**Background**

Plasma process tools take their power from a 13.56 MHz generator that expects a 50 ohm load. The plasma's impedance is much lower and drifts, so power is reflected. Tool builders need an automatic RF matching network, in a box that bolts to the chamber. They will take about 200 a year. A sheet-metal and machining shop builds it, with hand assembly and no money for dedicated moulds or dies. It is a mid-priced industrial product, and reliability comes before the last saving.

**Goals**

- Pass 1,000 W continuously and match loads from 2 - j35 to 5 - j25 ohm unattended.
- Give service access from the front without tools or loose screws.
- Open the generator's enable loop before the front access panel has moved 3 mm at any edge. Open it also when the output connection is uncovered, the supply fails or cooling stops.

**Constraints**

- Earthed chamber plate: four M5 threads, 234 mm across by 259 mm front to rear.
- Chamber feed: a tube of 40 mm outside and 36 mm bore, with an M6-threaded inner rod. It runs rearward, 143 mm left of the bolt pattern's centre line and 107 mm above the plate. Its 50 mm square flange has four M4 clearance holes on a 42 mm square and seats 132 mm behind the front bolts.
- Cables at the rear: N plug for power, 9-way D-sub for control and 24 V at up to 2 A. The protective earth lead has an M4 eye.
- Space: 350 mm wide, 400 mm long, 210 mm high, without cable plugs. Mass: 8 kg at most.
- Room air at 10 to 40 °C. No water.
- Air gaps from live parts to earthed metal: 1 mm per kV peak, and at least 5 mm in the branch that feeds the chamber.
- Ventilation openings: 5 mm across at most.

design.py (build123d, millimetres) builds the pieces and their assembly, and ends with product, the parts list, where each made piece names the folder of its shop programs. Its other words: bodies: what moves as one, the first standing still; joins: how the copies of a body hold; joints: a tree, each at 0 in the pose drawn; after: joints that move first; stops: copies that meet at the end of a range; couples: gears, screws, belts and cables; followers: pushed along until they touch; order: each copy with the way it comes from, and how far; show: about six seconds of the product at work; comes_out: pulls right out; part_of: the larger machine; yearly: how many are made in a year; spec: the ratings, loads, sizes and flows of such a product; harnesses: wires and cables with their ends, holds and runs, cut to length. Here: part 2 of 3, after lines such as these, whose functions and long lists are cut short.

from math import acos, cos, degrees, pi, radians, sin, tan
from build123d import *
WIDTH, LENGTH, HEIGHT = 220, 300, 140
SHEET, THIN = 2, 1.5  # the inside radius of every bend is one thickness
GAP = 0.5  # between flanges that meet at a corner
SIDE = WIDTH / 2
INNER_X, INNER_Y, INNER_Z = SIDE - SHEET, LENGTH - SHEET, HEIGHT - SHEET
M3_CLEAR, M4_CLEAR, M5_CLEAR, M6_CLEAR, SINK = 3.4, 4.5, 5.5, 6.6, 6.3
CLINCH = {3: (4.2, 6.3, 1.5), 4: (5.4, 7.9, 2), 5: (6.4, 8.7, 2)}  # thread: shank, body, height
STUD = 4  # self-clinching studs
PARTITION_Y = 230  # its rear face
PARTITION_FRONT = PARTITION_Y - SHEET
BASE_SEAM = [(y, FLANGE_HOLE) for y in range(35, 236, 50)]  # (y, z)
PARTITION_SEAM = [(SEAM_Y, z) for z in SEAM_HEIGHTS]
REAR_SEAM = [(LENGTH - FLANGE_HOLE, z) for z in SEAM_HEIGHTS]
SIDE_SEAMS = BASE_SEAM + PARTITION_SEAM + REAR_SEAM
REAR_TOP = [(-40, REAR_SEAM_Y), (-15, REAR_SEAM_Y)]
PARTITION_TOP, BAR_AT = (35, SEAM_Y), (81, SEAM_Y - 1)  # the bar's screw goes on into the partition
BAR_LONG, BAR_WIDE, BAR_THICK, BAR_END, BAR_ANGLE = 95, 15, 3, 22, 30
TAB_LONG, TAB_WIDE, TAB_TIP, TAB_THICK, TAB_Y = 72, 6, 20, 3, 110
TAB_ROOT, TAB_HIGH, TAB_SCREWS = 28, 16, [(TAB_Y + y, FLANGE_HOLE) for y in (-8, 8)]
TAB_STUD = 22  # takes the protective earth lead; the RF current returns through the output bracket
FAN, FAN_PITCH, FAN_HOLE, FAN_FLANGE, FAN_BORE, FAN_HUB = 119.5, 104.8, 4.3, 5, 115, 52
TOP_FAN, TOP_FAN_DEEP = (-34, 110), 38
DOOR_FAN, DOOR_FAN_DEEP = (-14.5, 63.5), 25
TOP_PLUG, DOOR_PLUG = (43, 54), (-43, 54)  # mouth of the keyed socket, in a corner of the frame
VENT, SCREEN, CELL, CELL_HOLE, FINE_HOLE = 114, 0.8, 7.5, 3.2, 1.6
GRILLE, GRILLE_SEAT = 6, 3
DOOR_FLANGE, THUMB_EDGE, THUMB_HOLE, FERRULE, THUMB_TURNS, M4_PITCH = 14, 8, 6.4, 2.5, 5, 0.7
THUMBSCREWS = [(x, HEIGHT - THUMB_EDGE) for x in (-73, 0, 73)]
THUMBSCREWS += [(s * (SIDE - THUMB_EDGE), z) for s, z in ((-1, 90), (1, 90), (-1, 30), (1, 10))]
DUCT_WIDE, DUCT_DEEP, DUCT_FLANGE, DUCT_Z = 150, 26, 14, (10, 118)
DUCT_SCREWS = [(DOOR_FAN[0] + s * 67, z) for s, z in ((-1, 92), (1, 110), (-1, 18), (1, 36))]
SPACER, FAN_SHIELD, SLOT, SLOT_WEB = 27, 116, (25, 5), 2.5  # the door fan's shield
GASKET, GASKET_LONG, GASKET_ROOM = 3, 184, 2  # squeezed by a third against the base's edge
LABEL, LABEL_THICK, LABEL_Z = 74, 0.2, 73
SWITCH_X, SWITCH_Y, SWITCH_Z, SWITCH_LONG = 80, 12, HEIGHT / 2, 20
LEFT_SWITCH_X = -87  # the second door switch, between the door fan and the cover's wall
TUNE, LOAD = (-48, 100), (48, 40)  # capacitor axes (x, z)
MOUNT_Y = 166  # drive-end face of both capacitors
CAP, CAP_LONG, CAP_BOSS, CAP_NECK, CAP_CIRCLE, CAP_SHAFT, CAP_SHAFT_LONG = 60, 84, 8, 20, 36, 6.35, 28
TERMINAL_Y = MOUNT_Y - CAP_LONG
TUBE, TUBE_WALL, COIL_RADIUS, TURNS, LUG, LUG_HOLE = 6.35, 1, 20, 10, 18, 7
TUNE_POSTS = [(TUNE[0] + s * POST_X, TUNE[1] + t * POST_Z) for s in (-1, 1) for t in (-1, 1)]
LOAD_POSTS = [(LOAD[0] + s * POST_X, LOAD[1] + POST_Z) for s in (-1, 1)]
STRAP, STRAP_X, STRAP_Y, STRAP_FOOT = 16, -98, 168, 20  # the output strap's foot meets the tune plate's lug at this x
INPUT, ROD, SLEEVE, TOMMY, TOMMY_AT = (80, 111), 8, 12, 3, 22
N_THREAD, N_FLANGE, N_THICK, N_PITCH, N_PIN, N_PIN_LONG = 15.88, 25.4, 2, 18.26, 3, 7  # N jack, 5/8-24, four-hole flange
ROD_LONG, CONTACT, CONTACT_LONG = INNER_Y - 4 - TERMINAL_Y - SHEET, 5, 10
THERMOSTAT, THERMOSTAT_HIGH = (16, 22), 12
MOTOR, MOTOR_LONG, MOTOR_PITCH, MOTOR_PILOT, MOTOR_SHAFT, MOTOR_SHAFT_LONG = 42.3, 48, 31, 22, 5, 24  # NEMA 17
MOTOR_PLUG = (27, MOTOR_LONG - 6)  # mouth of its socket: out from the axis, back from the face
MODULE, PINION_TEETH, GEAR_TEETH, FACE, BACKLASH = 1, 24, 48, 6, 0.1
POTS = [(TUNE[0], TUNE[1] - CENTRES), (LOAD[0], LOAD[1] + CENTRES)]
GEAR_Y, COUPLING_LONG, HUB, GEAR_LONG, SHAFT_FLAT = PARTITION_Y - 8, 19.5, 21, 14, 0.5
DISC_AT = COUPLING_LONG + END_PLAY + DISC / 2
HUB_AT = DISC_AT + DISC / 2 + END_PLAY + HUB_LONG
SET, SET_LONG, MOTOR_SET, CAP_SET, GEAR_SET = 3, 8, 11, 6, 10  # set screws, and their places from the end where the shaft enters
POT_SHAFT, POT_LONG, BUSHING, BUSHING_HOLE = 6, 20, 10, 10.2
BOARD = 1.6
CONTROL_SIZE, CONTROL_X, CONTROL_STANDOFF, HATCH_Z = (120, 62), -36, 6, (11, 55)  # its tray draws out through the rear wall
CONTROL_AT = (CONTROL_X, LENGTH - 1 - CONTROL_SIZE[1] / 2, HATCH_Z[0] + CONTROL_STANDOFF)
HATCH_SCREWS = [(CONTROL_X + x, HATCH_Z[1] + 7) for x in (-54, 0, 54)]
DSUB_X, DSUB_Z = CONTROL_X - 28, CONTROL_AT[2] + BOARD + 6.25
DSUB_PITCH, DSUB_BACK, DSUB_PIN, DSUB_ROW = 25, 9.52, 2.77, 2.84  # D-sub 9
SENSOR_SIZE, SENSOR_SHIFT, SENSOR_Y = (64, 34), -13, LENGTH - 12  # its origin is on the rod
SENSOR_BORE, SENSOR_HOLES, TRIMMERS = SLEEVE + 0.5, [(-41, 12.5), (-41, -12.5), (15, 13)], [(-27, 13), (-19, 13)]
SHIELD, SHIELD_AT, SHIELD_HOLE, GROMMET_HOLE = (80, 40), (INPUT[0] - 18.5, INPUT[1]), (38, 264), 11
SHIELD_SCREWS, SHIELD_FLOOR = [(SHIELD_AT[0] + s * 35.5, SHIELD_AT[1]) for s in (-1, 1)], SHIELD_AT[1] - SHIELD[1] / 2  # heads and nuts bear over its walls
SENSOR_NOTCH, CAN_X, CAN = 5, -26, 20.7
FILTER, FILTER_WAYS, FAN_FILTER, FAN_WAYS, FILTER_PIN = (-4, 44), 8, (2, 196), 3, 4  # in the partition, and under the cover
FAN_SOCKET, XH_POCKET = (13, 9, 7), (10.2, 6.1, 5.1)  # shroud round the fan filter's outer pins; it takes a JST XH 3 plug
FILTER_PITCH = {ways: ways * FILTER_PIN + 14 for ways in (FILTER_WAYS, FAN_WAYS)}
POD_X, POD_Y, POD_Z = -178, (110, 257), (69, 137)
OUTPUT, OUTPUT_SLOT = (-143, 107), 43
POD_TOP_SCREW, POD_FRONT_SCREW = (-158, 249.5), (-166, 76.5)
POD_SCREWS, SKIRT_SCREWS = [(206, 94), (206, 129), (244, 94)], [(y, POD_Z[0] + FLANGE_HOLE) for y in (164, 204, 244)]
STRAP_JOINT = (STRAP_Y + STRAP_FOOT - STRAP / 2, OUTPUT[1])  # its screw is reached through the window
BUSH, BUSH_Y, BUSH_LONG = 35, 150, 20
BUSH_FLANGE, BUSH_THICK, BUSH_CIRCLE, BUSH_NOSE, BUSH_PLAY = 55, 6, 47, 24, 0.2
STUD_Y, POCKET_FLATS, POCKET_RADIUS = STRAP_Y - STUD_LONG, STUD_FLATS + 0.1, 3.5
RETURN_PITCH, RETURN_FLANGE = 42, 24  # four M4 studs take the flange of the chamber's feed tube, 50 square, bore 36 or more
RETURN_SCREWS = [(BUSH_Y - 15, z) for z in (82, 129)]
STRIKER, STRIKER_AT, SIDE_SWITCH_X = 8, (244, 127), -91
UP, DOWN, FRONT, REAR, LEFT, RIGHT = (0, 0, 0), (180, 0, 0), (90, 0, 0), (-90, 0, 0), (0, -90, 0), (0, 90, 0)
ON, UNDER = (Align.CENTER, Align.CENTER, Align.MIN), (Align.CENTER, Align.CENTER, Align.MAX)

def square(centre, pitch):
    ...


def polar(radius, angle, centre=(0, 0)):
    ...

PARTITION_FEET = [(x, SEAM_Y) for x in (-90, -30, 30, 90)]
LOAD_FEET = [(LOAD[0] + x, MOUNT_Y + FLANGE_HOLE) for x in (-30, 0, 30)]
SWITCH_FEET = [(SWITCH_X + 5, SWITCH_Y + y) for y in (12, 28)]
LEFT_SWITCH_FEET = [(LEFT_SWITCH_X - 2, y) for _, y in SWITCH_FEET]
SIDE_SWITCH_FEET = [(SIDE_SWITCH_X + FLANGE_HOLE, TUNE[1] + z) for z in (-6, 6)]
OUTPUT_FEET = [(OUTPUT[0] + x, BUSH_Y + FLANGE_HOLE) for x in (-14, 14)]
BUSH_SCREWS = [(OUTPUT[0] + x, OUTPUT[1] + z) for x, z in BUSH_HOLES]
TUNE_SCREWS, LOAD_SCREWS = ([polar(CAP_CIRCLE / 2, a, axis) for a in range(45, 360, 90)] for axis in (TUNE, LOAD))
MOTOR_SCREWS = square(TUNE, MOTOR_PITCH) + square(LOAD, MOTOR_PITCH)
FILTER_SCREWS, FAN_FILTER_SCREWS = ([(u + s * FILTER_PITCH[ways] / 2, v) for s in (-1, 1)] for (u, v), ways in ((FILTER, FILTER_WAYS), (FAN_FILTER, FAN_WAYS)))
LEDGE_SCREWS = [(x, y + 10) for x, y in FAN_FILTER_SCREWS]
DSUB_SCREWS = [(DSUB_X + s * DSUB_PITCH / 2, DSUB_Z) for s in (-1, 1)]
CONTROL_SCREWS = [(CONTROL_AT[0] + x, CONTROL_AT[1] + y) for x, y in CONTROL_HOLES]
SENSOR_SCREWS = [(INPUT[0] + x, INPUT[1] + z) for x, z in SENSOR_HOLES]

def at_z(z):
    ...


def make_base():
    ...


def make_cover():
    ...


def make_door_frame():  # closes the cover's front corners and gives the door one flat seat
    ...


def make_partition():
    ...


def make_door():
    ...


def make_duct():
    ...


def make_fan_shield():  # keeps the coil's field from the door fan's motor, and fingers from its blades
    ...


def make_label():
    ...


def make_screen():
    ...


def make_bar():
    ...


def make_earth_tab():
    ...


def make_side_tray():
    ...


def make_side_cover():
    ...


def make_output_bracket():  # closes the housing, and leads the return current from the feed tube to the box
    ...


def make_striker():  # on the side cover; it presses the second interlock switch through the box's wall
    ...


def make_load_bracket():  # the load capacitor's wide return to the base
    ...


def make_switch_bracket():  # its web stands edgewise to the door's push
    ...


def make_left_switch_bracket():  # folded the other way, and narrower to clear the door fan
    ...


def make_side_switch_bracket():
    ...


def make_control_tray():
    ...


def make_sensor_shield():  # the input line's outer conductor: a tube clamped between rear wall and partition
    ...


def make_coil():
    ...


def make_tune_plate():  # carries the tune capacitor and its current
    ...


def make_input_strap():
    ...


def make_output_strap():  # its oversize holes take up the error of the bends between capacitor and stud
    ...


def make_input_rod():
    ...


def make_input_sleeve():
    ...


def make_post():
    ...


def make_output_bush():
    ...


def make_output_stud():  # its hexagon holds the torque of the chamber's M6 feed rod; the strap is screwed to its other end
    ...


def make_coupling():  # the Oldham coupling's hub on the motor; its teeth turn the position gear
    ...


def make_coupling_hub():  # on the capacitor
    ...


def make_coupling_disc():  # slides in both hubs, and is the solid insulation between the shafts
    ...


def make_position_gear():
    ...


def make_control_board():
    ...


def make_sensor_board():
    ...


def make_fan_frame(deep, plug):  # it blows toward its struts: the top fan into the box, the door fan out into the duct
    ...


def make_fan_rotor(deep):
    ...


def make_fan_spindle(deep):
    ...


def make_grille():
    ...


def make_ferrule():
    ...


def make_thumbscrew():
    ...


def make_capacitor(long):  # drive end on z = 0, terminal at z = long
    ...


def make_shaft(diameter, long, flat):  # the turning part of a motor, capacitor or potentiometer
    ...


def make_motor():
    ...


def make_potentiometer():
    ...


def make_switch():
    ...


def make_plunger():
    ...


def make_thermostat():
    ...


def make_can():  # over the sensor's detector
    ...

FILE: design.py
def make_input_socket():  # N jack
    with BuildPart() as socket:
        with BuildSketch():
            RectangleRounded(N_FLANGE, N_FLANGE, 3)
            with GridLocations(N_PITCH, N_PITCH, 2, 2):
                Circle(M3_CLEAR / 2, mode=Mode.SUBTRACT)
        extrude(amount=N_THICK)
        Cylinder(N_THREAD / 2, 18, align=ON)
        with BuildSketch(at_z(18)):
            Circle(4.1)
            Circle(N_PIN / 2, mode=Mode.SUBTRACT)
        extrude(amount=-9.1, mode=Mode.SUBTRACT)
        with Locations((0, 0, 18)):
            CounterBoreHole(0.82, 4.1, 3.9, 10)
        Cylinder(7.5, SHEET, align=UNDER)
        Cylinder(N_PIN / 2, SHEET + 4 + N_PIN_LONG, align=UNDER)
    return socket.part


def make_control_socket():  # D-sub 9, flange on z = 0
    with BuildPart() as socket:
        Box(30.8, 12.5, 12.5, align=UNDER)
        with BuildSketch() as shell:
            Trapezoid(18.8, 9.3, 80)
            fillet(shell.vertices(), 2.5)
            offset(amount=-0.45, mode=Mode.SUBTRACT)
            for row, count in ((-DSUB_ROW / 2, 5), (DSUB_ROW / 2, 4)):
                with Locations((0, row)), GridLocations(DSUB_PIN, 0, count, 1):
                    Circle(0.5)
        extrude(amount=6)
        with GridLocations(DSUB_PITCH, 0, 2, 1):
            Hole(1.5, 6)
    return socket.part


def make_jack_post():
    with BuildPart() as post:
        with BuildSketch():
            RegularPolygon(2.5, 6, major_radius=False, rotation=30)
            Circle(1.42, mode=Mode.SUBTRACT)
        extrude(amount=4)
        Cylinder(1.5, 6, align=UNDER)
    return post.part


def make_filter(ways):  # feed-through capacitors on one plate
    with BuildPart() as plate:
        Box(FILTER_PITCH[ways] + 8, 12, 4, align=UNDER)
        with GridLocations(FILTER_PITCH[ways], 0, 2, 1):
            Hole(1.5)
        with Locations(at_z(-1)), GridLocations(FILTER_PIN, 0, ways, 1):
            Cylinder(1.5, 9)
            Cylinder(0.5, 16)
    return plate.part


def make_fan_filter():
    with BuildPart() as plate:
        add(make_filter(FAN_WAYS))
        split(bisect_by=Plane.XY, keep=Keep.BOTTOM)
    return plate.part


def make_fan_socket():
    with BuildPart() as socket:
        Box(*FAN_SOCKET, align=ON)
        chamfer(socket.edges().group_by(Axis.Z)[-1], GAP)
        with Locations(at_z(FAN_SOCKET[2])):
            Box(*XH_POCKET, align=UNDER, mode=Mode.SUBTRACT)
    return socket.part


def make_gasket():  # at its free size
    with BuildPart() as gasket:
        Box(GASKET_LONG, GASKET, GASKET, align=(Align.CENTER, Align.MIN, Align.MIN))
    return gasket.part


def make_grommet():
    with BuildPart() as grommet:
        Cylinder(GROMMET_HOLE / 2, SHEET, align=ON)
        with Locations((0, 0, -1), (0, 0, SHEET + 1)):
            Cylinder(GROMMET_HOLE / 2 + 1.25, 2)
        Hole(3.5)
    return grommet.part


def make_tie_mount():
    with BuildPart() as mount:
        Box(13, 13, 1.2, align=ON)
        Box(5, 8, 4, align=ON)
        with Locations((0, 0, 2)):
            Box(5, 4, 1.6, mode=Mode.SUBTRACT)
    return mount.part


def make_ring(bore, outside, high):  # washers, standoffs, the current transformer
    with BuildPart() as ring:
        Cylinder(outside / 2, high, align=ON)
        Hole(bore / 2)
    return ring.part


def make_stud(long):
    with BuildPart() as stud:
        Cylinder(STUD / 2, long, align=ON)
    return stud.part


def make_pan_screw(size, long):
    head, high = {3: (5.6, 2.4), 4: (8, 3.1)}[size]
    with BuildPart() as screw:
        Cylinder(head / 2, high, align=ON)
        fillet(screw.edges().sort_by(Axis.Z)[-1], high / 2)
        with Locations(at_z(high)), PolarLocations(0, 2, 0, 180):
            Box(head / 2, size / 5, high, mode=Mode.SUBTRACT)
        Cylinder(size / 2, long, align=UNDER)
    return screw.part


def make_sunk_screw(long):
    with BuildPart() as screw:
        Cone(1.5, SINK / 2, SINK / 2 - 1.5, align=UNDER)
        Cylinder(1.5, long, align=UNDER)
        with PolarLocations(0, 2, 0, 180):
            Box(2.8, 0.6, 2.4, mode=Mode.SUBTRACT)
    return screw.part


def make_socket_screw(size, long, key, head=None):  # a cap screw, or without a head a set screw
    with BuildPart() as screw:
        Cylinder(size / 2, long, align=UNDER)
        if head:
            Cylinder(head / 2, size, align=ON)
        with BuildSketch(at_z(size if head else 0)):
            RegularPolygon(key / 2, 6, major_radius=False)
        extrude(amount=-size / 2, mode=Mode.SUBTRACT)
    return screw.part


def make_nut(size, flats, high):
    with BuildPart() as nut:
        with BuildSketch():
            RegularPolygon(flats / 2, 6, major_radius=False)
            Circle(size / 2, mode=Mode.SUBTRACT)
        extrude(amount=high)
    return nut.part


def make_lock_nut():
    with BuildPart() as nut:
        add(make_nut(4, 7, 3.2))
        add(make_ring(4, 6.4, 5))
    return nut.part


def make_clinch_nut(size):
    shank, body, high = CLINCH[size]
    with BuildPart() as nut:
        Cylinder(body / 2, high, align=ON)
        Cylinder(shank / 2, 0.9, align=UNDER)
        Hole(size / 2)
    return nut.part


# ---------------------------------------------------------------- places

def on_x(points, x, way):
    return [Location((x, y, z), way) for y, z in points]


def on_y(points, y, way=FRONT):
    return [Location((x, y, z), way) for x, z in points]


def on_z(points, z, way=UP):
    return [Location((x, y, z), way) for x, y in points]


def seam_nuts(points):
    return on_x(points, SHEET - INNER_X, RIGHT) + on_x(points, INNER_X - SHEET, LEFT)


FAN_Z = HEIGHT + SCREEN
TOP_FAN_PLACE = Location((*TOP_FAN, FAN_Z))
DOOR_FAN_PLACE = Location((DOOR_FAN[0], SCREEN, DOOR_FAN[1]), REAR) * Rot(Z=-90)
OUTWARD = [Rot(Z=180), Rot(Z=0)]  # the shafts' flats face the nearer side of the box
COUPLINGS = [place * turn for place, turn in zip(on_y([TUNE, LOAD], GEAR_Y), OUTWARD)]
GEARS = [place * turn * Rot(Z=180 / GEAR_TEETH) for place, turn in zip(on_y(POTS, GEAR_Y), OUTWARD)]
SWITCHES = [Location((SWITCH_X, SWITCH_Y + SHEET, SWITCH_Z), FRONT), Location((SIDE_SWITCH_X + SHEET, *STRIKER_AT), LEFT) * Rot(Z=90),
            Location((LEFT_SWITCH_X, SWITCH_Y + SHEET, SWITCH_Z), FRONT)]
TIES = [Location((-10, y, SHEET)) for y in (195, 145, 95)] + [Location((x, y, SHEET), (0, 0, 60)) for x, y in ((18, 68), (58, 45))] + [Location((-71, 60, SHEET), (0, 0, -60))]
WALL_TIES = on_y([(5, 85)], PARTITION_FRONT) + on_y([(5, 100)], PARTITION_Y, REAR)
TOP_CORNERS, DOOR_CORNERS = square(TOP_FAN, FAN_PITCH), square(DOOR_FAN, FAN_PITCH)
LUG_Y, WASHER, PLAIN_WASHER = TERMINAL_Y - 2 * TUBE_WALL, 0.5, 1
RF_JOINTS = {"coil": on_y([TUNE, LOAD], LUG_Y), "strap": on_x([STRAP_JOINT], STRAP_X - SHEET, LEFT), "stud": on_y([OUTPUT], STRAP_Y + SHEET, REAR)}

# Each fastener's places by use; its z axis points the way it comes from.
WASHERS = {
    3: {"motors": on_y(MOTOR_SCREWS, PARTITION_FRONT), "bush": on_y(BUSH_SCREWS, BUSH_Y + SHEET + BUSH_THICK, REAR)},
    4: {"posts": on_y(TUNE_POSTS + LOAD_POSTS, PARTITION_Y, REAR),
        "mounts": on_y(TUNE_POSTS + LOAD_POSTS, MOUNT_Y),
        "tune": on_y(TUNE_SCREWS, MOUNT_Y + SHEET, REAR),
        "load": on_y(LOAD_SCREWS, MOUNT_Y + SHEET, REAR),
        "rod": on_y([INPUT], TERMINAL_Y),
        "tab": on_x(TAB_SCREWS, -INNER_X - TAB_THICK, LEFT)},
    5: {use: [place * Pos(Z=PLAIN_WASHER) for place in joints] for use, joints in RF_JOINTS.items()},
}


def on_washers(size, *uses):
    return {use: [place * Pos(Z=WASHER) for place in WASHERS[size][use]] for use in uses}


FASTENERS = {
    **{f"Spring washer M{size}": uses for size, uses in WASHERS.items()},
    "Washer M5": RF_JOINTS,
    "Clinch nut M3": {
        "base": seam_nuts(BASE_SEAM + REAR_SEAM) + on_z(REAR_TOP, INNER_Z - SHEET, DOWN) + on_y(square(INPUT, N_PITCH) + HATCH_SCREWS, INNER_Y),
        "partition": seam_nuts(PARTITION_SEAM) + on_z([PARTITION_TOP, BAR_AT, *LEDGE_SCREWS], INNER_Z - SHEET, DOWN) + on_z(PARTITION_FEET, 2 * SHEET),
        "load": on_z(LOAD_FEET, 2 * SHEET),
        "switch": on_z(SWITCH_FEET, 2 * SHEET),
        "left switch": on_z(LEFT_SWITCH_FEET, 2 * SHEET),
        "side switch": on_y(SIDE_SWITCH_FEET, PARTITION_Y + SHEET, REAR),
        "cover": on_x(POD_SCREWS + RETURN_SCREWS, -INNER_X, RIGHT),
        "output": on_z(OUTPUT_FEET, POD_Z[0] + 2 * SHEET),
        "tray": on_z([POD_TOP_SCREW], POD_Z[1] - THIN - SHEET, DOWN) + on_y([POD_FRONT_SCREW], POD_Y[0] + THIN + SHEET, REAR),
        "skirt": on_x(SKIRT_SCREWS, POD_X + THIN + SHEET, RIGHT)},
    "Clinch nut M4": {"door frame": on_y(THUMBSCREWS, SHEET, REAR), "base": on_x(TAB_SCREWS, SHEET - INNER_X, RIGHT),
                      "partition": on_y(SHIELD_SCREWS, PARTITION_FRONT), "load": on_y([THERMOSTAT], MOUNT_Y)},
    "Clinch nut M5": {"tune": on_x([STRAP_JOINT], STRAP_X + SHEET, RIGHT)},
    "Control standoff": {"control": on_z(CONTROL_SCREWS, HATCH_Z[0])},
    "Sensor standoff": {"base": on_y(SENSOR_SCREWS, LENGTH)},
    "Bush standoff": {"output": on_y(BUSH_SCREWS, BUSH_Y, REAR)},
    "Earth stud": {"output": on_y(square(OUTPUT, RETURN_PITCH), BUSH_Y + SHEET), "tab": on_z([(-INNER_X - TAB_STUD, TAB_Y)], 0)},
    "Fan stud": {"cover": on_z(TOP_CORNERS, INNER_Z)},
    "Screw M3x6": {
        "control": on_z(CONTROL_SCREWS, CONTROL_AT[2] + BOARD),
        "hatch": on_y(HATCH_SCREWS, LENGTH + SHEET, REAR),
        "sensor": on_y(SENSOR_SCREWS, SENSOR_Y - BOARD),
        "filter": on_y(FILTER_SCREWS, PARTITION_FRONT),
        "side switch": on_y(SIDE_SWITCH_FEET, PARTITION_FRONT),
        "input": on_y(square(INPUT, N_PITCH), LENGTH + N_THICK, REAR),
        "cover": on_x(SIDE_SEAMS, SIDE, RIGHT) + on_x(SIDE_SEAMS, -SIDE, LEFT) + on_z(LEDGE_SCREWS, HEIGHT),
        "tray": on_x(POD_SCREWS, -SIDE - SHEET, LEFT),
        "output": on_z(OUTPUT_FEET, POD_Z[0], DOWN),
        "side cover": on_z([POD_TOP_SCREW], POD_Z[1]) + on_y([POD_FRONT_SCREW], POD_Y[0]) + on_x(SKIRT_SCREWS, POD_X, LEFT),
        "door": on_y(DUCT_SCREWS, SPACER + THIN, REAR),
        **on_washers(3, "motors", "bush")},
    "Screw M3x10": {"output": on_x(RETURN_SCREWS, -SIDE - 2 * SHEET, LEFT), "striker": on_x([STRIKER_AT], POD_X, LEFT)},
    "Shield screw": {"shield": on_y(SHIELD_SCREWS, LENGTH, REAR)},
    "Sunk screw": {
        "drive": on_z(PARTITION_FEET + LOAD_FEET, 0, DOWN),
        "switch": on_z(SWITCH_FEET, 0, DOWN),
        "left switch": on_z(LEFT_SWITCH_FEET, 0, DOWN),
        "filter": on_z(FAN_FILTER_SCREWS, INNER_Z),
        "top": on_z(REAR_TOP + [PARTITION_TOP], HEIGHT)},
    "Bar screw": {"top": on_z([BAR_AT], HEIGHT + BAR_THICK)},
    "Duct screw": {"door": on_y(DUCT_SCREWS, -SHEET - THIN)},
    "Spacer": {"door": on_y(DUCT_SCREWS, 0, REAR)},
    "Screw M4x8": on_washers(4, "tune", "load", "rod", "tab"),
    "Screw M4x12": on_washers(4, "posts", "mounts"),
    "Screw M5x12": on_washers(5, *RF_JOINTS),
    "Set screw": {
        "motor": [place * Location((MOTOR_SHAFT / 2 - SHAFT_FLAT + SET_LONG, 0, MOTOR_SET), RIGHT) for place in COUPLINGS],
        "capacitor": [place * Location((CAP_SHAFT / 2 - SHAFT_FLAT + SET_LONG, 0, HUB_AT - CAP_SET), RIGHT) for place in COUPLINGS],
        "gear": [place * Location((POT_SHAFT / 2 - SHAFT_FLAT + SET_LONG, 0, GEAR_SET), RIGHT) for place in GEARS]},
    "Panel nut": {"pots": on_y(POTS, PARTITION_FRONT), "switch": [SWITCHES[0] * Pos(Z=SHEET)], "side switch": [SWITCHES[1] * Pos(Z=SHEET)],
                  "left switch": [SWITCHES[2] * Pos(Z=SHEET)]},
    "Fan screw": {"guard": on_z(TOP_CORNERS, FAN_Z + TOP_FAN_DEEP + GRILLE_SEAT)},
    "Grille screw": {"door": on_y(DOOR_CORNERS, -SHEET - GRILLE_SEAT)},
    "Fan nut": {
        "top": on_z(TOP_CORNERS, FAN_Z + FAN_FLANGE),
        "guard": on_z(TOP_CORNERS, FAN_Z + TOP_FAN_DEEP - FAN_FLANGE, DOWN),
        "door": on_y(DOOR_CORNERS, SCREEN + FAN_FLANGE, REAR)},
}


def places(name):
    return [place for use in FASTENERS[name].values() for place in use]


def copies(piece, locations):
    return [place * piece for place in locations]


if __name__ == "__main__":
    assembly = Compound(children=[
        Location() * make_base(),  # Base-1
        Location() * make_cover(),  # Cover-1
        Location() * make_door_frame(),  # Door frame-1
        Location() * make_partition(),  # Partition-1
        Location((0, 0, 0), FRONT) * make_door(),  # Door-1
        Location((0, -SHEET, 0)) * make_duct(),  # Duct-1
        Location((0, SPACER + THIN, 0), FRONT) * make_fan_shield(),  # Fan shield-1
        Location((DOOR_FAN[0], -SHEET - DUCT_DEEP, LABEL_Z), FRONT) * make_label(),  # Label-1
        *copies(make_screen(), on_z([TOP_FAN], HEIGHT) + on_y([DOOR_FAN], SCREEN)),  # Screen
        Location((*BAR_AT, HEIGHT + BAR_THICK), (0, 0, BAR_ANGLE)) * make_bar(),  # Bar-1
        Location((-INNER_X, TAB_Y, 0)) * make_earth_tab(),  # Earth tab-1
        Location() * make_side_tray(),  # Side tray-1
        Location() * make_side_cover(),  # Side cover-1
        Location() * make_output_bracket(),  # Output bracket-1
        Location() * make_load_bracket(),  # Load bracket-1
        Location() * make_switch_bracket(),  # Switch bracket-1
        Location() * make_left_switch_bracket(),  # Left switch bracket-1
        Location() * make_side_switch_bracket(),  # Side switch bracket-1
        Location() * make_control_tray(),  # Control tray-1
        Location((POD_X + THIN, *STRIKER_AT), LEFT) * make_striker(),  # Striker-1
        Location() * make_sensor_shield(),  # Sensor shield-1
        Location((0, TERMINAL_Y - TUBE_WALL - COIL_RADIUS, (TUNE[1] + LOAD[1]) / 2)) * make_coil(),  # Coil-1
        Location() * make_tune_plate(),  # Tune plate-1
        Location((0, TERMINAL_Y + SHEET, 0), FRONT) * make_input_strap(),  # Input strap-1
        Location() * make_output_strap(),  # Output strap-1
        *copies(make_input_rod(), on_y([INPUT], TERMINAL_Y + SHEET)),  # Input rod
        *copies(make_input_sleeve(), on_y([INPUT], PARTITION_Y)),  # Input sleeve
        *copies(make_post(), on_y(TUNE_POSTS + LOAD_POSTS, MOUNT_Y + SHEET)),  # Post
        *copies(make_output_bush(), on_y([OUTPUT], STUD_Y)),  # Output bush
        *copies(make_output_stud(), on_y([OUTPUT], STUD_Y)),  # Output stud
        *copies(make_coupling(), COUPLINGS),  # Coupling
        *copies(make_coupling_disc(), [place * Pos(Z=DISC_AT) for place in COUPLINGS]),  # Coupling disc
        *copies(make_coupling_hub(), [place * Location((0, 0, HUB_AT), DOWN) for place in COUPLINGS]),  # Coupling hub
        *copies(make_position_gear(), GEARS),  # Position gear
        Location(CONTROL_AT) * make_control_board(),  # Control board-1
        *copies(make_sensor_board(), on_y([INPUT], SENSOR_Y)),  # Sensor board
        TOP_FAN_PLACE * make_fan_frame(TOP_FAN_DEEP, TOP_PLUG),  # Top fan-1
        TOP_FAN_PLACE * make_fan_rotor(TOP_FAN_DEEP),  # Top fan rotor-1
        TOP_FAN_PLACE * make_fan_spindle(TOP_FAN_DEEP),  # Top fan spindle-1
        DOOR_FAN_PLACE * make_fan_frame(DOOR_FAN_DEEP, DOOR_PLUG),  # Door fan-1
        DOOR_FAN_PLACE * make_fan_rotor(DOOR_FAN_DEEP),  # Door fan rotor-1
        DOOR_FAN_PLACE * make_fan_spindle(DOOR_FAN_DEEP),  # Door fan spindle-1
        *copies(make_grille(), on_y([DOOR_FAN], -SHEET) + on_z([TOP_FAN], FAN_Z + TOP_FAN_DEEP)),  # Grille
        *copies(make_ferrule(), on_y(THUMBSCREWS, -SHEET)),  # Ferrule
        *copies(make_thumbscrew(), on_y(THUMBSCREWS, -SHEET - FERRULE)),  # Thumbscrew
        *copies(make_capacitor(CAP_LONG), on_y([TUNE], MOUNT_Y)),  # Tune capacitor
        *copies(make_capacitor(CAP_LONG - SHEET), on_y([LOAD], MOUNT_Y)),  # Load capacitor
        COUPLINGS[0] * Location((0, 0, GEAR_Y - MOUNT_Y), DOWN) * make_shaft(CAP_SHAFT, CAP_SHAFT_LONG, 13),  # Tune shaft-1
        COUPLINGS[1] * Location((0, 0, GEAR_Y - MOUNT_Y), DOWN) * make_shaft(CAP_SHAFT, CAP_SHAFT_LONG, 13),  # Load shaft-1
        *copies(make_motor(), [place * Location((0, 0, GEAR_Y - PARTITION_Y), (0, 0, 180)) for place in COUPLINGS]),  # Motor
        *copies(make_shaft(MOTOR_SHAFT, MOTOR_SHAFT_LONG, 15), [place * Pos(Z=GEAR_Y - PARTITION_Y) for place in COUPLINGS]),  # Motor shaft
        *copies(make_potentiometer(), on_y(POTS, PARTITION_Y)),  # Potentiometer
        *copies(make_shaft(POT_SHAFT, 22, 12), [place * Pos(Z=GEAR_Y - PARTITION_Y) for place in GEARS]),  # Potentiometer shaft
        *copies(make_switch(), SWITCHES),  # Interlock switch
        *copies(make_plunger(), SWITCHES),  # Interlock plunger
        *copies(make_thermostat(), on_y([THERMOSTAT], MOUNT_Y + SHEET, REAR)),  # Thermostat
        *copies(make_input_socket(), on_y([INPUT], LENGTH, REAR)),  # Input socket
        *copies(make_ring(N_PIN - 0.04, CONTACT + 0.03, CONTACT_LONG), on_y([INPUT], TERMINAL_Y + SHEET + ROD_LONG)),  # Input contact
        *copies(make_ring(SENSOR_BORE, 22, 7), on_y([INPUT], SENSOR_Y - BOARD)),  # Current transformer
        *copies(make_can(), on_y([(INPUT[0] + CAN_X, INPUT[1])], SENSOR_Y - BOARD)),  # Screening can
        Location((DSUB_X, LENGTH, DSUB_Z), REAR) * make_control_socket(),  # Control socket-1
        *copies(make_jack_post(), on_y(DSUB_SCREWS, LENGTH + SHEET, REAR)),  # Jack post
        *copies(make_filter(FILTER_WAYS), on_y([FILTER], PARTITION_Y)),  # Feedthrough
        *copies(make_fan_filter(), on_z([FAN_FILTER], INNER_Z - SHEET)),  # Fan feedthrough
        *copies(make_fan_socket(), on_z([FAN_FILTER], INNER_Z - SHEET)),  # Fan socket
        Location((0, 0, GAP)) * make_gasket(),  # RF gasket-1
        *copies(make_grommet(), on_z([SHIELD_HOLE], SHIELD_FLOOR)),  # Grommet
        *copies(make_tie_mount(), TIES + WALL_TIES),  # Tie mount
        *copies(make_clinch_nut(3), places("Clinch nut M3")),  # Clinch nut M3
        *copies(make_clinch_nut(4), places("Clinch nut M4")),  # Clinch nut M4
        *copies(make_clinch_nut(5), places("Clinch nut M5")),  # Clinch nut M5
        *copies(make_ring(3, CLINCH[3][0], CONTROL_STANDOFF), places("Control standoff")),  # Control standoff
        *copies(make_ring(3, CLINCH[3][0], LENGTH - SENSOR_Y), places("Sensor standoff")),  # Sensor standoff
        *copies(make_ring(3, CLINCH[3][0], SHEET + BUSH_THICK), places("Bush standoff")),  # Bush standoff
        *copies(make_stud(12), places("Earth stud")),  # Earth stud
        *copies(make_stud(15), places("Fan stud")),  # Fan stud
        *copies(make_pan_screw(3, 6), places("Screw M3x6")),  # Screw M3x6
        *copies(make_pan_screw(3, 10), places("Screw M3x10")),  # Screw M3x10
        *copies(make_sunk_screw(6), places("Sunk screw")),  # Sunk screw
        *copies(make_sunk_screw(10), places("Bar screw")),  # Bar screw
        *copies(make_socket_screw(3, 8, 2.5, 5.5), places("Duct screw")),  # Duct screw
        *copies(make_nut(3, 5.5, SPACER), places("Spacer")),  # Spacer
        *copies(make_socket_screw(4, 8, 3, 7), places("Screw M4x8")),  # Screw M4x8
        *copies(make_socket_screw(4, 12, 3, 7), places("Screw M4x12")),  # Screw M4x12
        *copies(make_socket_screw(4, 75, 3, 7), places("Shield screw")),  # Shield screw
        *copies(make_socket_screw(5, 12, 4, 8.5), places("Screw M5x12")),  # Screw M5x12
        *copies(make_ring(3.2, 7, WASHER), places("Spring washer M3")),  # Spring washer M3
        *copies(make_ring(4.3, 9, WASHER), places("Spring washer M4")),  # Spring washer M4
        *copies(make_ring(5.3, 10, WASHER), places("Spring washer M5")),  # Spring washer M5
        *copies(make_ring(5.3, 10, PLAIN_WASHER), places("Washer M5")),  # Washer M5
        *copies(make_socket_screw(SET, SET_LONG, 1.5), places("Set screw")),  # Set screw
        *copies(make_nut(BUSHING, 16, 5), places("Panel nut")),  # Panel nut
        *copies(make_pan_screw(4, 14), places("Fan screw")),  # Fan screw
        *copies(make_pan_screw(4, 18), places("Grille screw")),  # Grille screw
        *copies(make_lock_nut(), places("Fan nut")),  # Fan nut
    ])


# ---------------------------------------------------------------- product

X, Y, Z = [1, 0, 0], [0, 1, 0], [0, 0, 1]
FROM_LEFT, FROM_FRONT, FROM_BELOW = [-1, 0, 0], [0, -1, 0], [0, 0, -1]


def made(material, finish, *names):
    return {name: {"folder": name.lower().replace(" ", "_"), "material": material, "finish": finish} for name in names}


def unit(bought, *parts):
    """The pieces of one bought unit, each as (name, material, finish, grams, threads...)."""
    return {name: {"bought": bought, "material": material, "finish": finish, "grams": grams, "threads": threads}
            for name, material, finish, grams, *threads in parts}


def thread(male, size, pitch, z0, z1, at=(0, 0)):
    return {"male": male, "d": size, "pitch": pitch, "from": [*at, z0], "to": [*at, z1]}


def filter_threads(ways):
    return [thread(False, 3, 0.5, 0, -4, (s * FILTER_PITCH[ways] / 2, 0)) for s in (-1, 1)]


def several(name, count):
    return [f"{name}-{k + 1}" for k in range(count)]


def used(name, use):
    """The copies of a fastener that serve one use."""
    uses = [key for key, found in FASTENERS[name].items() for _ in found]
    return [f"{name}-{k + 1}" for k, key in enumerate(uses) if key == use]


def put(names, way, travel):
    return {"put": names, "from": way, "travel": travel}


def fit(name, use, travel=14):
    """Steps that bring fasteners in along their axes, one step for each direction."""
    ways = {}
    for copy, place in zip(used(name, use), FASTENERS[name][use]):
        ways.setdefault(tuple(round(v, 3) for v in place.z_axis.direction), []).append(copy)
    return [put(names, list(way), travel) for way, names in ways.items()]


def locked(name, size, use):
    """Spring washers, then the fasteners that bear on them."""
    return fit(f"Spring washer M{size}", use) + fit(name, use)


def rf_joint(use):
    return fit("Washer M5", use) + locked("Screw M5x12", 5, use)


def fan_nuts(use):
    """Nuts go in sideways between a fan's flanges, then onto their screws."""
    return [{"put": [copy], "path": [list(place.z_axis.direction * 8), [side * 14, 0, 0]]}
            for copy, place, side in zip(used("Fan nut", use), FASTENERS["Fan nut"][use], (-1, 1, -1, 1))]


def group(name, first, *steps):
    return {"group": name, "steps": [{"put": first}, *steps]}


STEEL, BLACK = "stainless steel 304", "black plastic"
PIECES = {
    **made("aluminium 5052-H32", "aluminium", "Base", "Cover", "Door frame", "Partition", "Door", "Duct", "Screen", "Side tray", "Side cover",
           "Output bracket", "Load bracket", "Switch bracket", "Left switch bracket", "Side switch bracket", "Control tray", "Fan shield"),
    **made("aluminium 6063-T6", "aluminium", "Sensor shield"),
    **made("aluminium 6061-T6", "aluminium", "Bar"),
    **made("copper ETP", "silver", "Coil", "Tune plate", "Input strap", "Output strap", "Input rod", "Output stud"),
    **made("brass C260", "tin", "Earth tab"),
    **made("PTFE", "#e8e0c4 plastic", "Input sleeve", "Output bush"),
    **made("PEEK", "#b8a582 plastic", "Post", "Coupling", "Coupling disc", "Coupling hub"),
    **made("acetal (POM)", "white plastic", "Position gear", "Striker"),
    **made("PET", "#e6d222 plastic", "Label"),
    **made("FR4", "green plastic", "Control board", "Sensor board"),
    **unit("axial fan 120 x 38, 24 V 5 W, 100 CFM, with tacho, keyed socket",
           ("Top fan", "PBT-GF30", BLACK, 220), ("Top fan rotor", "PBT-GF30", BLACK, 70), ("Top fan spindle", STEEL, "chrome", 6)),
    **unit("axial fan 120 x 25, 24 V 4 W, 85 CFM, with tacho, keyed socket",
           ("Door fan", "PBT-GF30", BLACK, 130), ("Door fan rotor", "PBT-GF30", BLACK, 50), ("Door fan spindle", STEEL, "chrome", 5)),
    **unit("moulded finger guard for a 120 mm fan", ("Grille", "ABS V0", "#1c212b plastic", 35)),
    **unit("captive panel screw M4, knurled, press-in",
           ("Ferrule", STEEL, "stainless steel", 2), ("Thumbscrew", STEEL, "stainless steel", 4, thread(True, 4, M4_PITCH, -5, -8.5))),
    **unit("vacuum variable capacitor 100-1000 pF, 8 kV test, 4.8 kV peak working, 50 A, 10 turns",
           ("Tune capacitor", "copper", "silver", 700, thread(False, 5, 0.8, CAP_LONG, CAP_LONG - 12),
            *[thread(False, 4, M4_PITCH, 0, 10, polar(CAP_CIRCLE / 2, a)) for a in range(45, 360, 90)]), ("Tune shaft", STEEL, "stainless steel", 7)),
    **unit("vacuum variable capacitor 150-1500 pF, 3 kV, 50 A, 10 turns",
           ("Load capacitor", "copper", "silver", 700, thread(False, 5, 0.8, CAP_LONG - SHEET, CAP_LONG - SHEET - 12),
            *[thread(False, 4, M4_PITCH, 0, 10, polar(CAP_CIRCLE / 2, a)) for a in range(45, 360, 90)]), ("Load shaft", STEEL, "stainless steel", 7)),
    **unit("stepper motor NEMA 17 x 48, 1 A, 0.55 Nm",
           ("Motor", "mild steel S235", "blackened steel", 380, *[thread(False, 3, 0.5, 0, -5, p) for p in square((0, 0), MOTOR_PITCH)]),
           ("Motor shaft", STEEL, "stainless steel", 4)),
    **unit("potentiometer 10k, 10 turns, 6 mm shaft",
           ("Potentiometer", "PBT-GF30", "blue plastic", 20, thread(True, BUSHING, 0.75, 0, 7.5)), ("Potentiometer shaft", STEEL, "stainless steel", 5)),
    **unit("plunger switch, normally open, 24 V 3 A, spring return, closes after 1.5 of 4.5 mm",
           ("Interlock switch", "PBT-GF30", BLACK, 12, thread(True, BUSHING, 0.75, 0, 9)), ("Interlock plunger", "acetal (POM)", "white plastic", 1)),
    **unit("bimetal thermostat, opens at 65 C, 24 V 3 A, M4 stud", ("Thermostat", "PPS-GF40", BLACK, 6, thread(True, 4, M4_PITCH, 0, -6))),
    **unit("sprung socket contact for a 3 mm pin, 30 A, press-in", ("Input contact", "beryllium copper", "silver", 1)),
    "Input socket": {"bought": "N jack 50 ohm, four-hole flange, PTFE dielectric", "material": "brass C360", "finish": "nickel", "grams": 32,
                     "threads": [thread(True, N_THREAD, 1.058, 6, 18)], "hosted": True},  # no screw: its thread takes the plug of the tool's RF cable
    **unit("RF current transformer, 20 turns on a ferrite ring, with an insulated electrostatic screen", ("Current transformer", "ferrite NiZn", "dark grey paint", 9)),
    **unit("board screening can 20 x 20 x 3, tinplate", ("Screening can", "steel DC01", "tin", 1)),
    **unit("D-sub 9 plug, right angle, board mount",
           ("Control socket", "PBT-GF30", "nickel", 8, *[thread(False, 3, 0.5, 0, -6, (s * DSUB_PITCH / 2, 0)) for s in (-1, 1)])),
    **unit("D-sub jack screw M3 to 4-40", ("Jack post", "brass C360", "nickel", 1, thread(True, 3, 0.5, 0, -6))),
    **unit(f"feed-through capacitor plate, {FILTER_WAYS} x 4.7 nF, 100 V 5 A", ("Feedthrough", "brass C360", "tin", 21, *filter_threads(FILTER_WAYS))),
    **unit(f"feed-through capacitor plate, {FAN_WAYS} x 4.7 nF, 100 V 3 A, with a shrouded, keyed socket",
           ("Fan feedthrough", "brass C360", "tin", 13, *filter_threads(FAN_WAYS)), ("Fan socket", "PBT-GF30 V0", BLACK, 1)),
    **unit("grommet 7 x 11 x 2", ("Grommet", "silicone", "black rubber", 1)),
    **unit("self-adhesive cable tie mount 13 x 13", ("Tie mount", "PA6", "white plastic", 0.5)),
    **unit("ISO7046 M3x6 countersunk screw", ("Sunk screw", STEEL, "stainless steel", 0.4, thread(True, 3, 0.5, -1.65, -6))),
    **unit("ISO7046 M3x10 countersunk screw", ("Bar screw", STEEL, "stainless steel", 0.6, thread(True, 3, 0.5, -1.65, -10))),
    **unit("hexagon spacer M3 x 27, tapped through", ("Spacer", "brass C360", "nickel", 5, thread(False, 3, 0.5, 0, SPACER))),
    **unit("RF gasket 3 x 3, conductive fabric over foam, self-adhesive", ("RF gasket", "foam", "grey rubber", 1)),
    **{name: {"bought": size, "finish": "stainless steel"} for name, size in {
        "Clinch nut M3": "CLINCH M3", "Clinch nut M4": "CLINCH M4", "Clinch nut M5": "CLINCH M5",
        "Control standoff": "STANDOFF M3x6", "Sensor standoff": "STANDOFF M3x12", "Bush standoff": "STANDOFF M3x8",
        "Earth stud": "STUD M4x12", "Fan stud": "STUD M4x15", "Shield screw": "ISO4762 M4x75", "Washer M5": "ISO7089 M5",
        "Screw M3x6": "ISO7045 M3x6", "Screw M3x10": "ISO7045 M3x10", "Duct screw": "ISO4762 M3x8",
        "Screw M4x8": "ISO4762 M4x8", "Screw M4x12": "ISO4762 M4x12", "Screw M5x12": "ISO4762 M5x12", "Panel nut": "ISO4035 M10x0.75",
        "Set screw": "ISO4026 M3x8",  # bought with a nylon locking patch
        **{f"Spring washer M{size}": f"DIN137 M{size}" for size in WASHERS}}.items()},
    **{name: {"bought": size, "finish": "brass"} for name, size in {
        "Fan screw": "ISO7045 M4x14", "Grille screw": "ISO7045 M4x18", "Fan nut": "ISO10511 M4"}.items()},
}

NUT_SHEETS = {"base": "Base-1", "partition": "Partition-1", "load": "Load bracket-1", "switch": "Switch bracket-1", "left switch": "Left switch bracket-1", "side switch": "Side switch bracket-1",
              "cover": "Cover-1", "output": "Output bracket-1", "tray": "Side tray-1", "skirt": "Side tray-1", "tune": "Tune plate-1",
              "control": "Control tray-1", "tab": "Earth tab-1", "door frame": "Door frame-1"}
CLINCHED = ("Clinch nut M3", "Clinch nut M4", "Clinch nut M5", "Control standoff", "Sensor standoff", "Bush standoff", "Earth stud", "Fan stud")
MOUNTS = several("Tie mount", len(TIES + WALL_TIES))
THUMBS = range(1, len(THUMBSCREWS) + 1)
UNSCREWED = {f"thumbscrew {k}": 360 * THUMB_TURNS for k in THUMBS}
DRIVES = list(zip((1, 2), ("tune", "load"), (TUNE, LOAD), POTS))
DOOR_TRAVEL = 40

ORDER = [
    {"put": ["Base-1"]}, *fit("Clinch nut M3", "base", 3), *fit("Clinch nut M4", "base", 3),
    *fit("Sensor standoff", "base"),
    group("sensor", ["Sensor board-1"], put(["Current transformer-1", "Screening can-1"], FROM_FRONT, 10)),
    put(["@sensor"], FROM_FRONT, 40), *fit("Screw M3x6", "sensor"),
    group("shield", ["Sensor shield-1"], put(["Grommet-1"], FROM_BELOW, 10)),
    put(["@shield"], FROM_FRONT, 80), put(["Input sleeve-1"], FROM_FRONT, 80),  # with the base standing on its rear wall
    group("tune", ["Tune plate-1"], *fit("Clinch nut M5", "tune", 3),
          put(["Tune capacitor-1", "Tune shaft-1"], FROM_FRONT, 35), *locked("Screw M4x8", 4, "tune"), put(["Coupling hub-1"], Y, 20)),
    group("load", ["Load bracket-1"], *fit("Clinch nut M3", "load", 3), *fit("Clinch nut M4", "load", 3), put(["Thermostat-1"], Y, 10),
          put(["Load capacitor-1", "Load shaft-1"], FROM_FRONT, 35), *locked("Screw M4x8", 4, "load"), put(["Coupling hub-2"], Y, 20)),
    group("side interlock", ["Side switch bracket-1"], *fit("Clinch nut M3", "side switch", 3),
          put(["Interlock switch-2", "Interlock plunger-2"], X, 20), *fit("Panel nut", "side switch")),

    # The set screws are tightened with capacitors and potentiometers at mid travel.
    group("drive", ["Partition-1"], *fit("Clinch nut M3", "partition", 3), *fit("Clinch nut M4", "partition", 3),
          put(["Feedthrough-1"], Y, 15), *fit("Screw M3x6", "filter"), put(["Fan feedthrough-1", "Fan socket-1"], FROM_BELOW, 15), *fit("Sunk screw", "filter"),
          put([MOUNTS[-2]], FROM_FRONT, 10), put([MOUNTS[-1]], Y, 10),
          *[put([f"{name}-{k}", f"{name} shaft-{k}"], Y, 30) for name in ("Potentiometer", "Motor") for k in (1, 2)],
          *locked("Screw M3x6", 3, "motors"), *fit("Panel nut", "pots", 25),
          put(several("Coupling", 2), FROM_FRONT, 25), *fit("Set screw", "motor", 20),
          put(several("Position gear", 2), FROM_FRONT, 50), *fit("Set screw", "gear", 20),
          put(several("Post", 6), FROM_FRONT, 20), *locked("Screw M4x12", 4, "posts"), put(["@side interlock"], Y, 55), *fit("Screw M3x6", "side switch"),
          put(several("Coupling disc", 2), FROM_FRONT, 10), put(["@tune"], FROM_FRONT, 35), put(["@load"], FROM_FRONT, 35), *locked("Screw M4x12", 4, "mounts"),
          *[{"put": [copy], "path": [[side * 10, 0, 0], [0, 0, 50]]} for copy, side in zip(used("Set screw", "capacitor"), (-1, 1))]),
    put(["@drive"], FROM_FRONT, 280), *fit("Shield screw", "shield", 80), *fit("Sunk screw", "drive"),
    group("interlock", ["Switch bracket-1"], *fit("Clinch nut M3", "switch", 3),
          put(["Interlock switch-1", "Interlock plunger-1"], Y, 20), *fit("Panel nut", "switch")),
    put(["@interlock"], Z, 40), *fit("Sunk screw", "switch"),
    group("left interlock", ["Left switch bracket-1"], *fit("Clinch nut M3", "left switch", 3),
          put(["Interlock switch-3", "Interlock plunger-3"], Y, 20), *fit("Panel nut", "left switch")),
    put(["@left interlock"], Z, 40), *fit("Sunk screw", "left switch"), put(MOUNTS[:-2], Z, 10),
    group("board", ["Control board-1"], put(["Control socket-1"], Z, 10)),
    group("control", ["Control tray-1"], *fit("Control standoff", "control"), put(["@board"], FROM_FRONT, 8),
          *fit("Screw M3x6", "control"), put(several("Jack post", 2), Y, 10)),
    put(["@control"], Y, 70), *fit("Screw M3x6", "hatch"),
    group("tab", ["Earth tab-1"], put(used("Earth stud", "tab"), FROM_BELOW, 14)), put(["@tab"], FROM_LEFT, 10), *locked("Screw M4x8", 4, "tab"),
    group("rod", ["Input rod-1"], put(["Input contact-1"], Y, 12)), put(["@rod"], FROM_FRONT, 90),
    put(["Input socket-1"], Y, 20), *fit("Screw M3x6", "input"),
    put(["Input strap-1"], FROM_FRONT, 20), *locked("Screw M4x8", 4, "rod"),
    put(["Coil-1"], FROM_FRONT, 90), *rf_joint("coil"),
    group("cover", ["Cover-1"], put(["Door frame-1"], FROM_FRONT, 10),  # welded, dressed and coated before nuts and studs go in
          *fit("Clinch nut M3", "cover", 3), *fit("Clinch nut M4", "door frame", 3), put(several("Fan stud", 4), FROM_BELOW, 16),
          put(["Screen-1"], Z, 15), put(["Top fan-1", "Top fan rotor-1", "Top fan spindle-1"], Z, 20), *fan_nuts("top"),
          put(["Grille-2"], Z, 10), *fit("Fan screw", "guard", 18), *fan_nuts("guard")),
    put(["@cover"], Z, 145), *fit("Screw M3x6", "cover"), *fit("Sunk screw", "top"), put(["Bar-1"], Z, 10), *fit("Bar screw", "top"),
    group("tray", ["Side tray-1"], *fit("Clinch nut M3", "tray", 3), {"put": used("Clinch nut M3", "skirt"), "path": [[3, 0, 0], [0, 0, 15], [-15, 0, 0]]}),
    put(["@tray"], FROM_LEFT, 20), *fit("Screw M3x6", "tray"),
    group("output", ["Output bracket-1"], *fit("Clinch nut M3", "output", 3), put(several("Bush standoff", 3), FROM_FRONT, 10),
          put(used("Earth stud", "output"), Y, 14), put(["Output bush-1"], Y, 25), *locked("Screw M3x6", 3, "bush"), put(["Output stud-1"], FROM_FRONT, 40)),
    put(["@output"], Z, 70), *fit("Screw M3x10", "output"), *fit("Screw M3x6", "output"),
    put(["Output strap-1"], FROM_LEFT, 80), *rf_joint("strap"), *rf_joint("stud"),
    group("side cover", ["Side cover-1"], put(["Striker-1"], X, 10), *fit("Screw M3x10", "striker")),
    put(["@side cover"], FROM_LEFT, 80), *fit("Screw M3x6", "side cover"),
    group("door", ["Door-1"], *[put([f"Ferrule-{k}", f"Thumbscrew-{k}"], FROM_FRONT, 12) for k in THUMBS],
          put(["Screen-2"], Y, 10), put(["Door fan-1", "Door fan rotor-1", "Door fan spindle-1"], Y, 20), put(["Grille-1"], FROM_FRONT, 15),
          *fit("Grille screw", "door", 22), *fan_nuts("door"),
          put(["Duct-1"], FROM_FRONT, 20), *fit("Duct screw", "door", 10), *fit("Spacer", "door"),
          put(["Fan shield-1"], Y, 10), *fit("Screw M3x6", "door"), put(["RF gasket-1"], Y, 35), put(["Label-1"], FROM_FRONT, 5)),
    put(["@door"], FROM_FRONT, DOOR_TRAVEL),  # its thumbscrews are wound in afterwards
]


def control(reference):
    return {"board": "Control board-1", "ref": reference, "keyed": "marked sleeves"}


def fan_end(copy, place, deep, plug):
    mouth = place * Pos(*plug, deep / 2)
    return {"on": copy, "by": "JST XH 3", "at": mouth.position, "out": mouth.y_axis.direction, "row": mouth.z_axis.direction}


def blades(copy, root):
    return {"on": copy, "by": "spade 4.8", "at": root.position, "out": root.z_axis.direction, "row": root.x_axis.direction, "pitch": 9}


def switch_end(k):
    return blades(f"Interlock switch-{k}", SWITCHES[k - 1] * Location((0, 0, -SWITCH_LONG), DOWN))


def filter_end(copy, ways, middle, out, pins):
    spots = {str(pin): [middle[0] + (pin - (ways + 1) / 2) * FILTER_PIN, *middle[1:]] for pin in pins}
    return {"on": copy, "by": "solder", "at": [sum(p[0] for p in spots.values()) / len(pins), *middle[1:]], "out": out, "row": X, "pins": spots}


def wall_pins(y, out, pins):
    return filter_end("Feedthrough-1", FILTER_WAYS, (FILTER[0], y, FILTER[1]), out, pins)


def ties(*numbers):
    spots = [place * Pos(Z=5.6) for place in TIES + WALL_TIES]
    return {f"tie {k}": {"tie": f"Tie mount-{k}", "at": spots[k - 1].position, "along": spots[k - 1].y_axis.direction} for k in numbers}


def twisted(*ways):
    return [{"via": way, "cover": "twisted"} for way in ways]


def wires(start, end, gauge, amps, *cores):
    return [[net, f"{start}.{a}", f"{end}.{b}", f"AWG{gauge} PTFE {colour}", amps] for net, a, b, colour in cores]


def fan_wires(end, first, tacho):
    return wires("filter", end, 22, 0.25, ("+24V", first, 1, "red"), ("GND", first + 1, 2, "black"), (tacho, first + 2, 3, "white"))


def lead(name, reference, end, way, gauge, amps, *cores, **more):
    """A twisted lead from one unit to the control board, long enough to be plugged while the tray is drawn out."""
    return {"name": name, "after": ON_BENCH, "ends": {"board": control(reference), "unit": end},
            "runs": twisted(["board", *way, "unit"]), "wires": wires("board", "unit", gauge, amps, *cores), **more}


ON_BENCH = "Motor-2"  # the leads are soldered while the partition is still loose
FILTERED = [("+24V", "red"), ("GND", "black"), ("DOOR_TACHO", "white"), ("LOOP_A", "yellow"), ("LOOP_B", "orange"),
            ("+24V", "red"), ("GND", "black"), ("TOP_TACHO", "white")]
HARNESSES = [
    *[lead(f"{name.title()} motor", f"J{k + 1}",
           {"on": f"Motor-{k}", "by": "JST PH 6", "at": [x + s * MOTOR_PLUG[0], PARTITION_Y + MOTOR_PLUG[1], z], "out": [s, 0, 0], "row": Z,
            "keyed": "marked sleeves"}, [long], 24, 0.8,
           *[(f"{name.upper()}_{coil}", *core) for coil, *core in (("B2", 1, 6, "blue"), ("B1", 2, 3, "red"), ("A1", 3, 1, "black"), ("A2", 4, 4, "green"))])
      for (k, name, (x, z), _), s, long in zip(DRIVES, (1, -1), (140, 105))],
    *[lead(f"{name.title()} position", f"J{k + 3}",
           {"on": f"Potentiometer-{k}", "by": "solder", "at": [x, PARTITION_Y + POT_LONG + 4, z], "out": Y, "row": X, "pitch": 5}, [long], 26, 0.01,
           ("+5V", 1, 1, "red"), (f"{name.upper()}_POS", 2, 2, "white"), ("GND", 3, 3, "black"))
      for (k, name, _, (x, z)), long in zip(DRIVES, (90, 120))],
    lead("Sensor", "J6", {"board": "Sensor board-1", "ref": "J1", "fitted_in_place": True},
         [150, [*SHIELD_HOLE, SHIELD_FLOOR - 10], [*SHIELD_HOLE, SHIELD_FLOOR + 10]], 26, 0.03,
         ("+5V", 1, 1, "red"), ("MAG", 2, 2, "white"), ("PHASE", 3, 3, "blue"), ("GND", 4, 4, "black"), after="@shield"),
    lead("Filter", "J7", wall_pins(PARTITION_Y + 9, Y, range(1, FILTER_WAYS + 1)), [90], 24, 0.25,
         *[(net, k, k, colour) for k, (net, colour) in enumerate(FILTERED, 1)]),
    lead("Side interlock", "J9", switch_end(2), [120, "tie 8", 85], 22, 0.1, ("LOOP_B", 1, 1, "orange"), ("LOOP_C", 2, 2, "violet"), holds=ties(8), after="@side interlock"),
    {"name": "Door", "after": ON_BENCH,
     "ends": {"filter": wall_pins(PARTITION_Y - 7, FROM_FRONT, range(1, 6)), "fan": fan_end("Door fan-1", DOOR_FAN_PLACE, DOOR_FAN_DEEP, DOOR_PLUG),
              "switch": {**switch_end(1), "after": "Tie mount-1"},
              "left": {**switch_end(3), "after": "Tie mount-1"},
              "thermostat": {**blades("Thermostat-1", *on_y([THERMOSTAT], MOUNT_Y + SHEET + THERMOSTAT_HIGH, REAR)), "after": "Set screw-3"}},
     "holds": {name: {**tie, "after": "Tie mount-1"} for name, tie in ties(1, 2, 3, 4, 5, 6).items()},
     "runs": twisted(["filter", 55, "tie 1", 51, "tie 2", 51, "tie 3", 43, "tie 4", 47, "tie 5"], ["thermostat", 56, [3, 208, 14], "tie 1"],
                     ["tie 5", 90, [72, 42, 25], [78, 60, 55], "switch"], ["tie 5", 100, [72, 25, 14], "fan"],
                     ["tie 3", 80, "tie 6", 90, [-86, 54, 25], [-87, 60, 55], "left"]),
     "wires": fan_wires("fan", 1, "DOOR_TACHO") + wires("filter", "switch", 22, 0.1, ("LOOP_A", 4, 1, "yellow"))
     + wires("switch", "left", 22, 0.1, ("DOOR_RIGHT", 2, 1, "violet")) + wires("left", "thermostat", 22, 0.1, ("DOOR_SHUT", 2, 1, "grey"))
     + wires("thermostat", "filter", 22, 0.1, ("LOOP_B", 2, 5, "orange"))},
    {"name": "Top fan feed", "after": ON_BENCH, "holds": ties(7),
     "ends": {"filter": wall_pins(PARTITION_Y - 7, FROM_FRONT, (6, 7, 8)),
              "ledge": filter_end("Fan feedthrough-1", FAN_WAYS, (*FAN_FILTER, INNER_Z - SHEET - 9), FROM_BELOW, (1, 2, 3))},
     "runs": twisted(["filter", 50, "tie 7", 55, "ledge"]), "wires": fan_wires("ledge", 6, "TOP_TACHO")},
    {"name": "Top fan", "after": "Bar-1",
     "ends": {"filter": {"on": "Fan socket-1", "by": "JST XH 3", "at": [*FAN_FILTER, INNER_Z - SHEET + FAN_SOCKET[2]], "out": Z, "row": X},
              "fan": fan_end("Top fan-1", TOP_FAN_PLACE, TOP_FAN_DEEP, TOP_PLUG)},
     "runs": twisted(["filter", 40, "fan"]), "wires": fan_wires("fan", 1, "TOP_TACHO")},
]

product = {
    "name": "RF matching network, 13.56 MHz, 1 kW",
    "yearly": 200,
    "part_of": "plasma process tool",
    "pieces": PIECES,
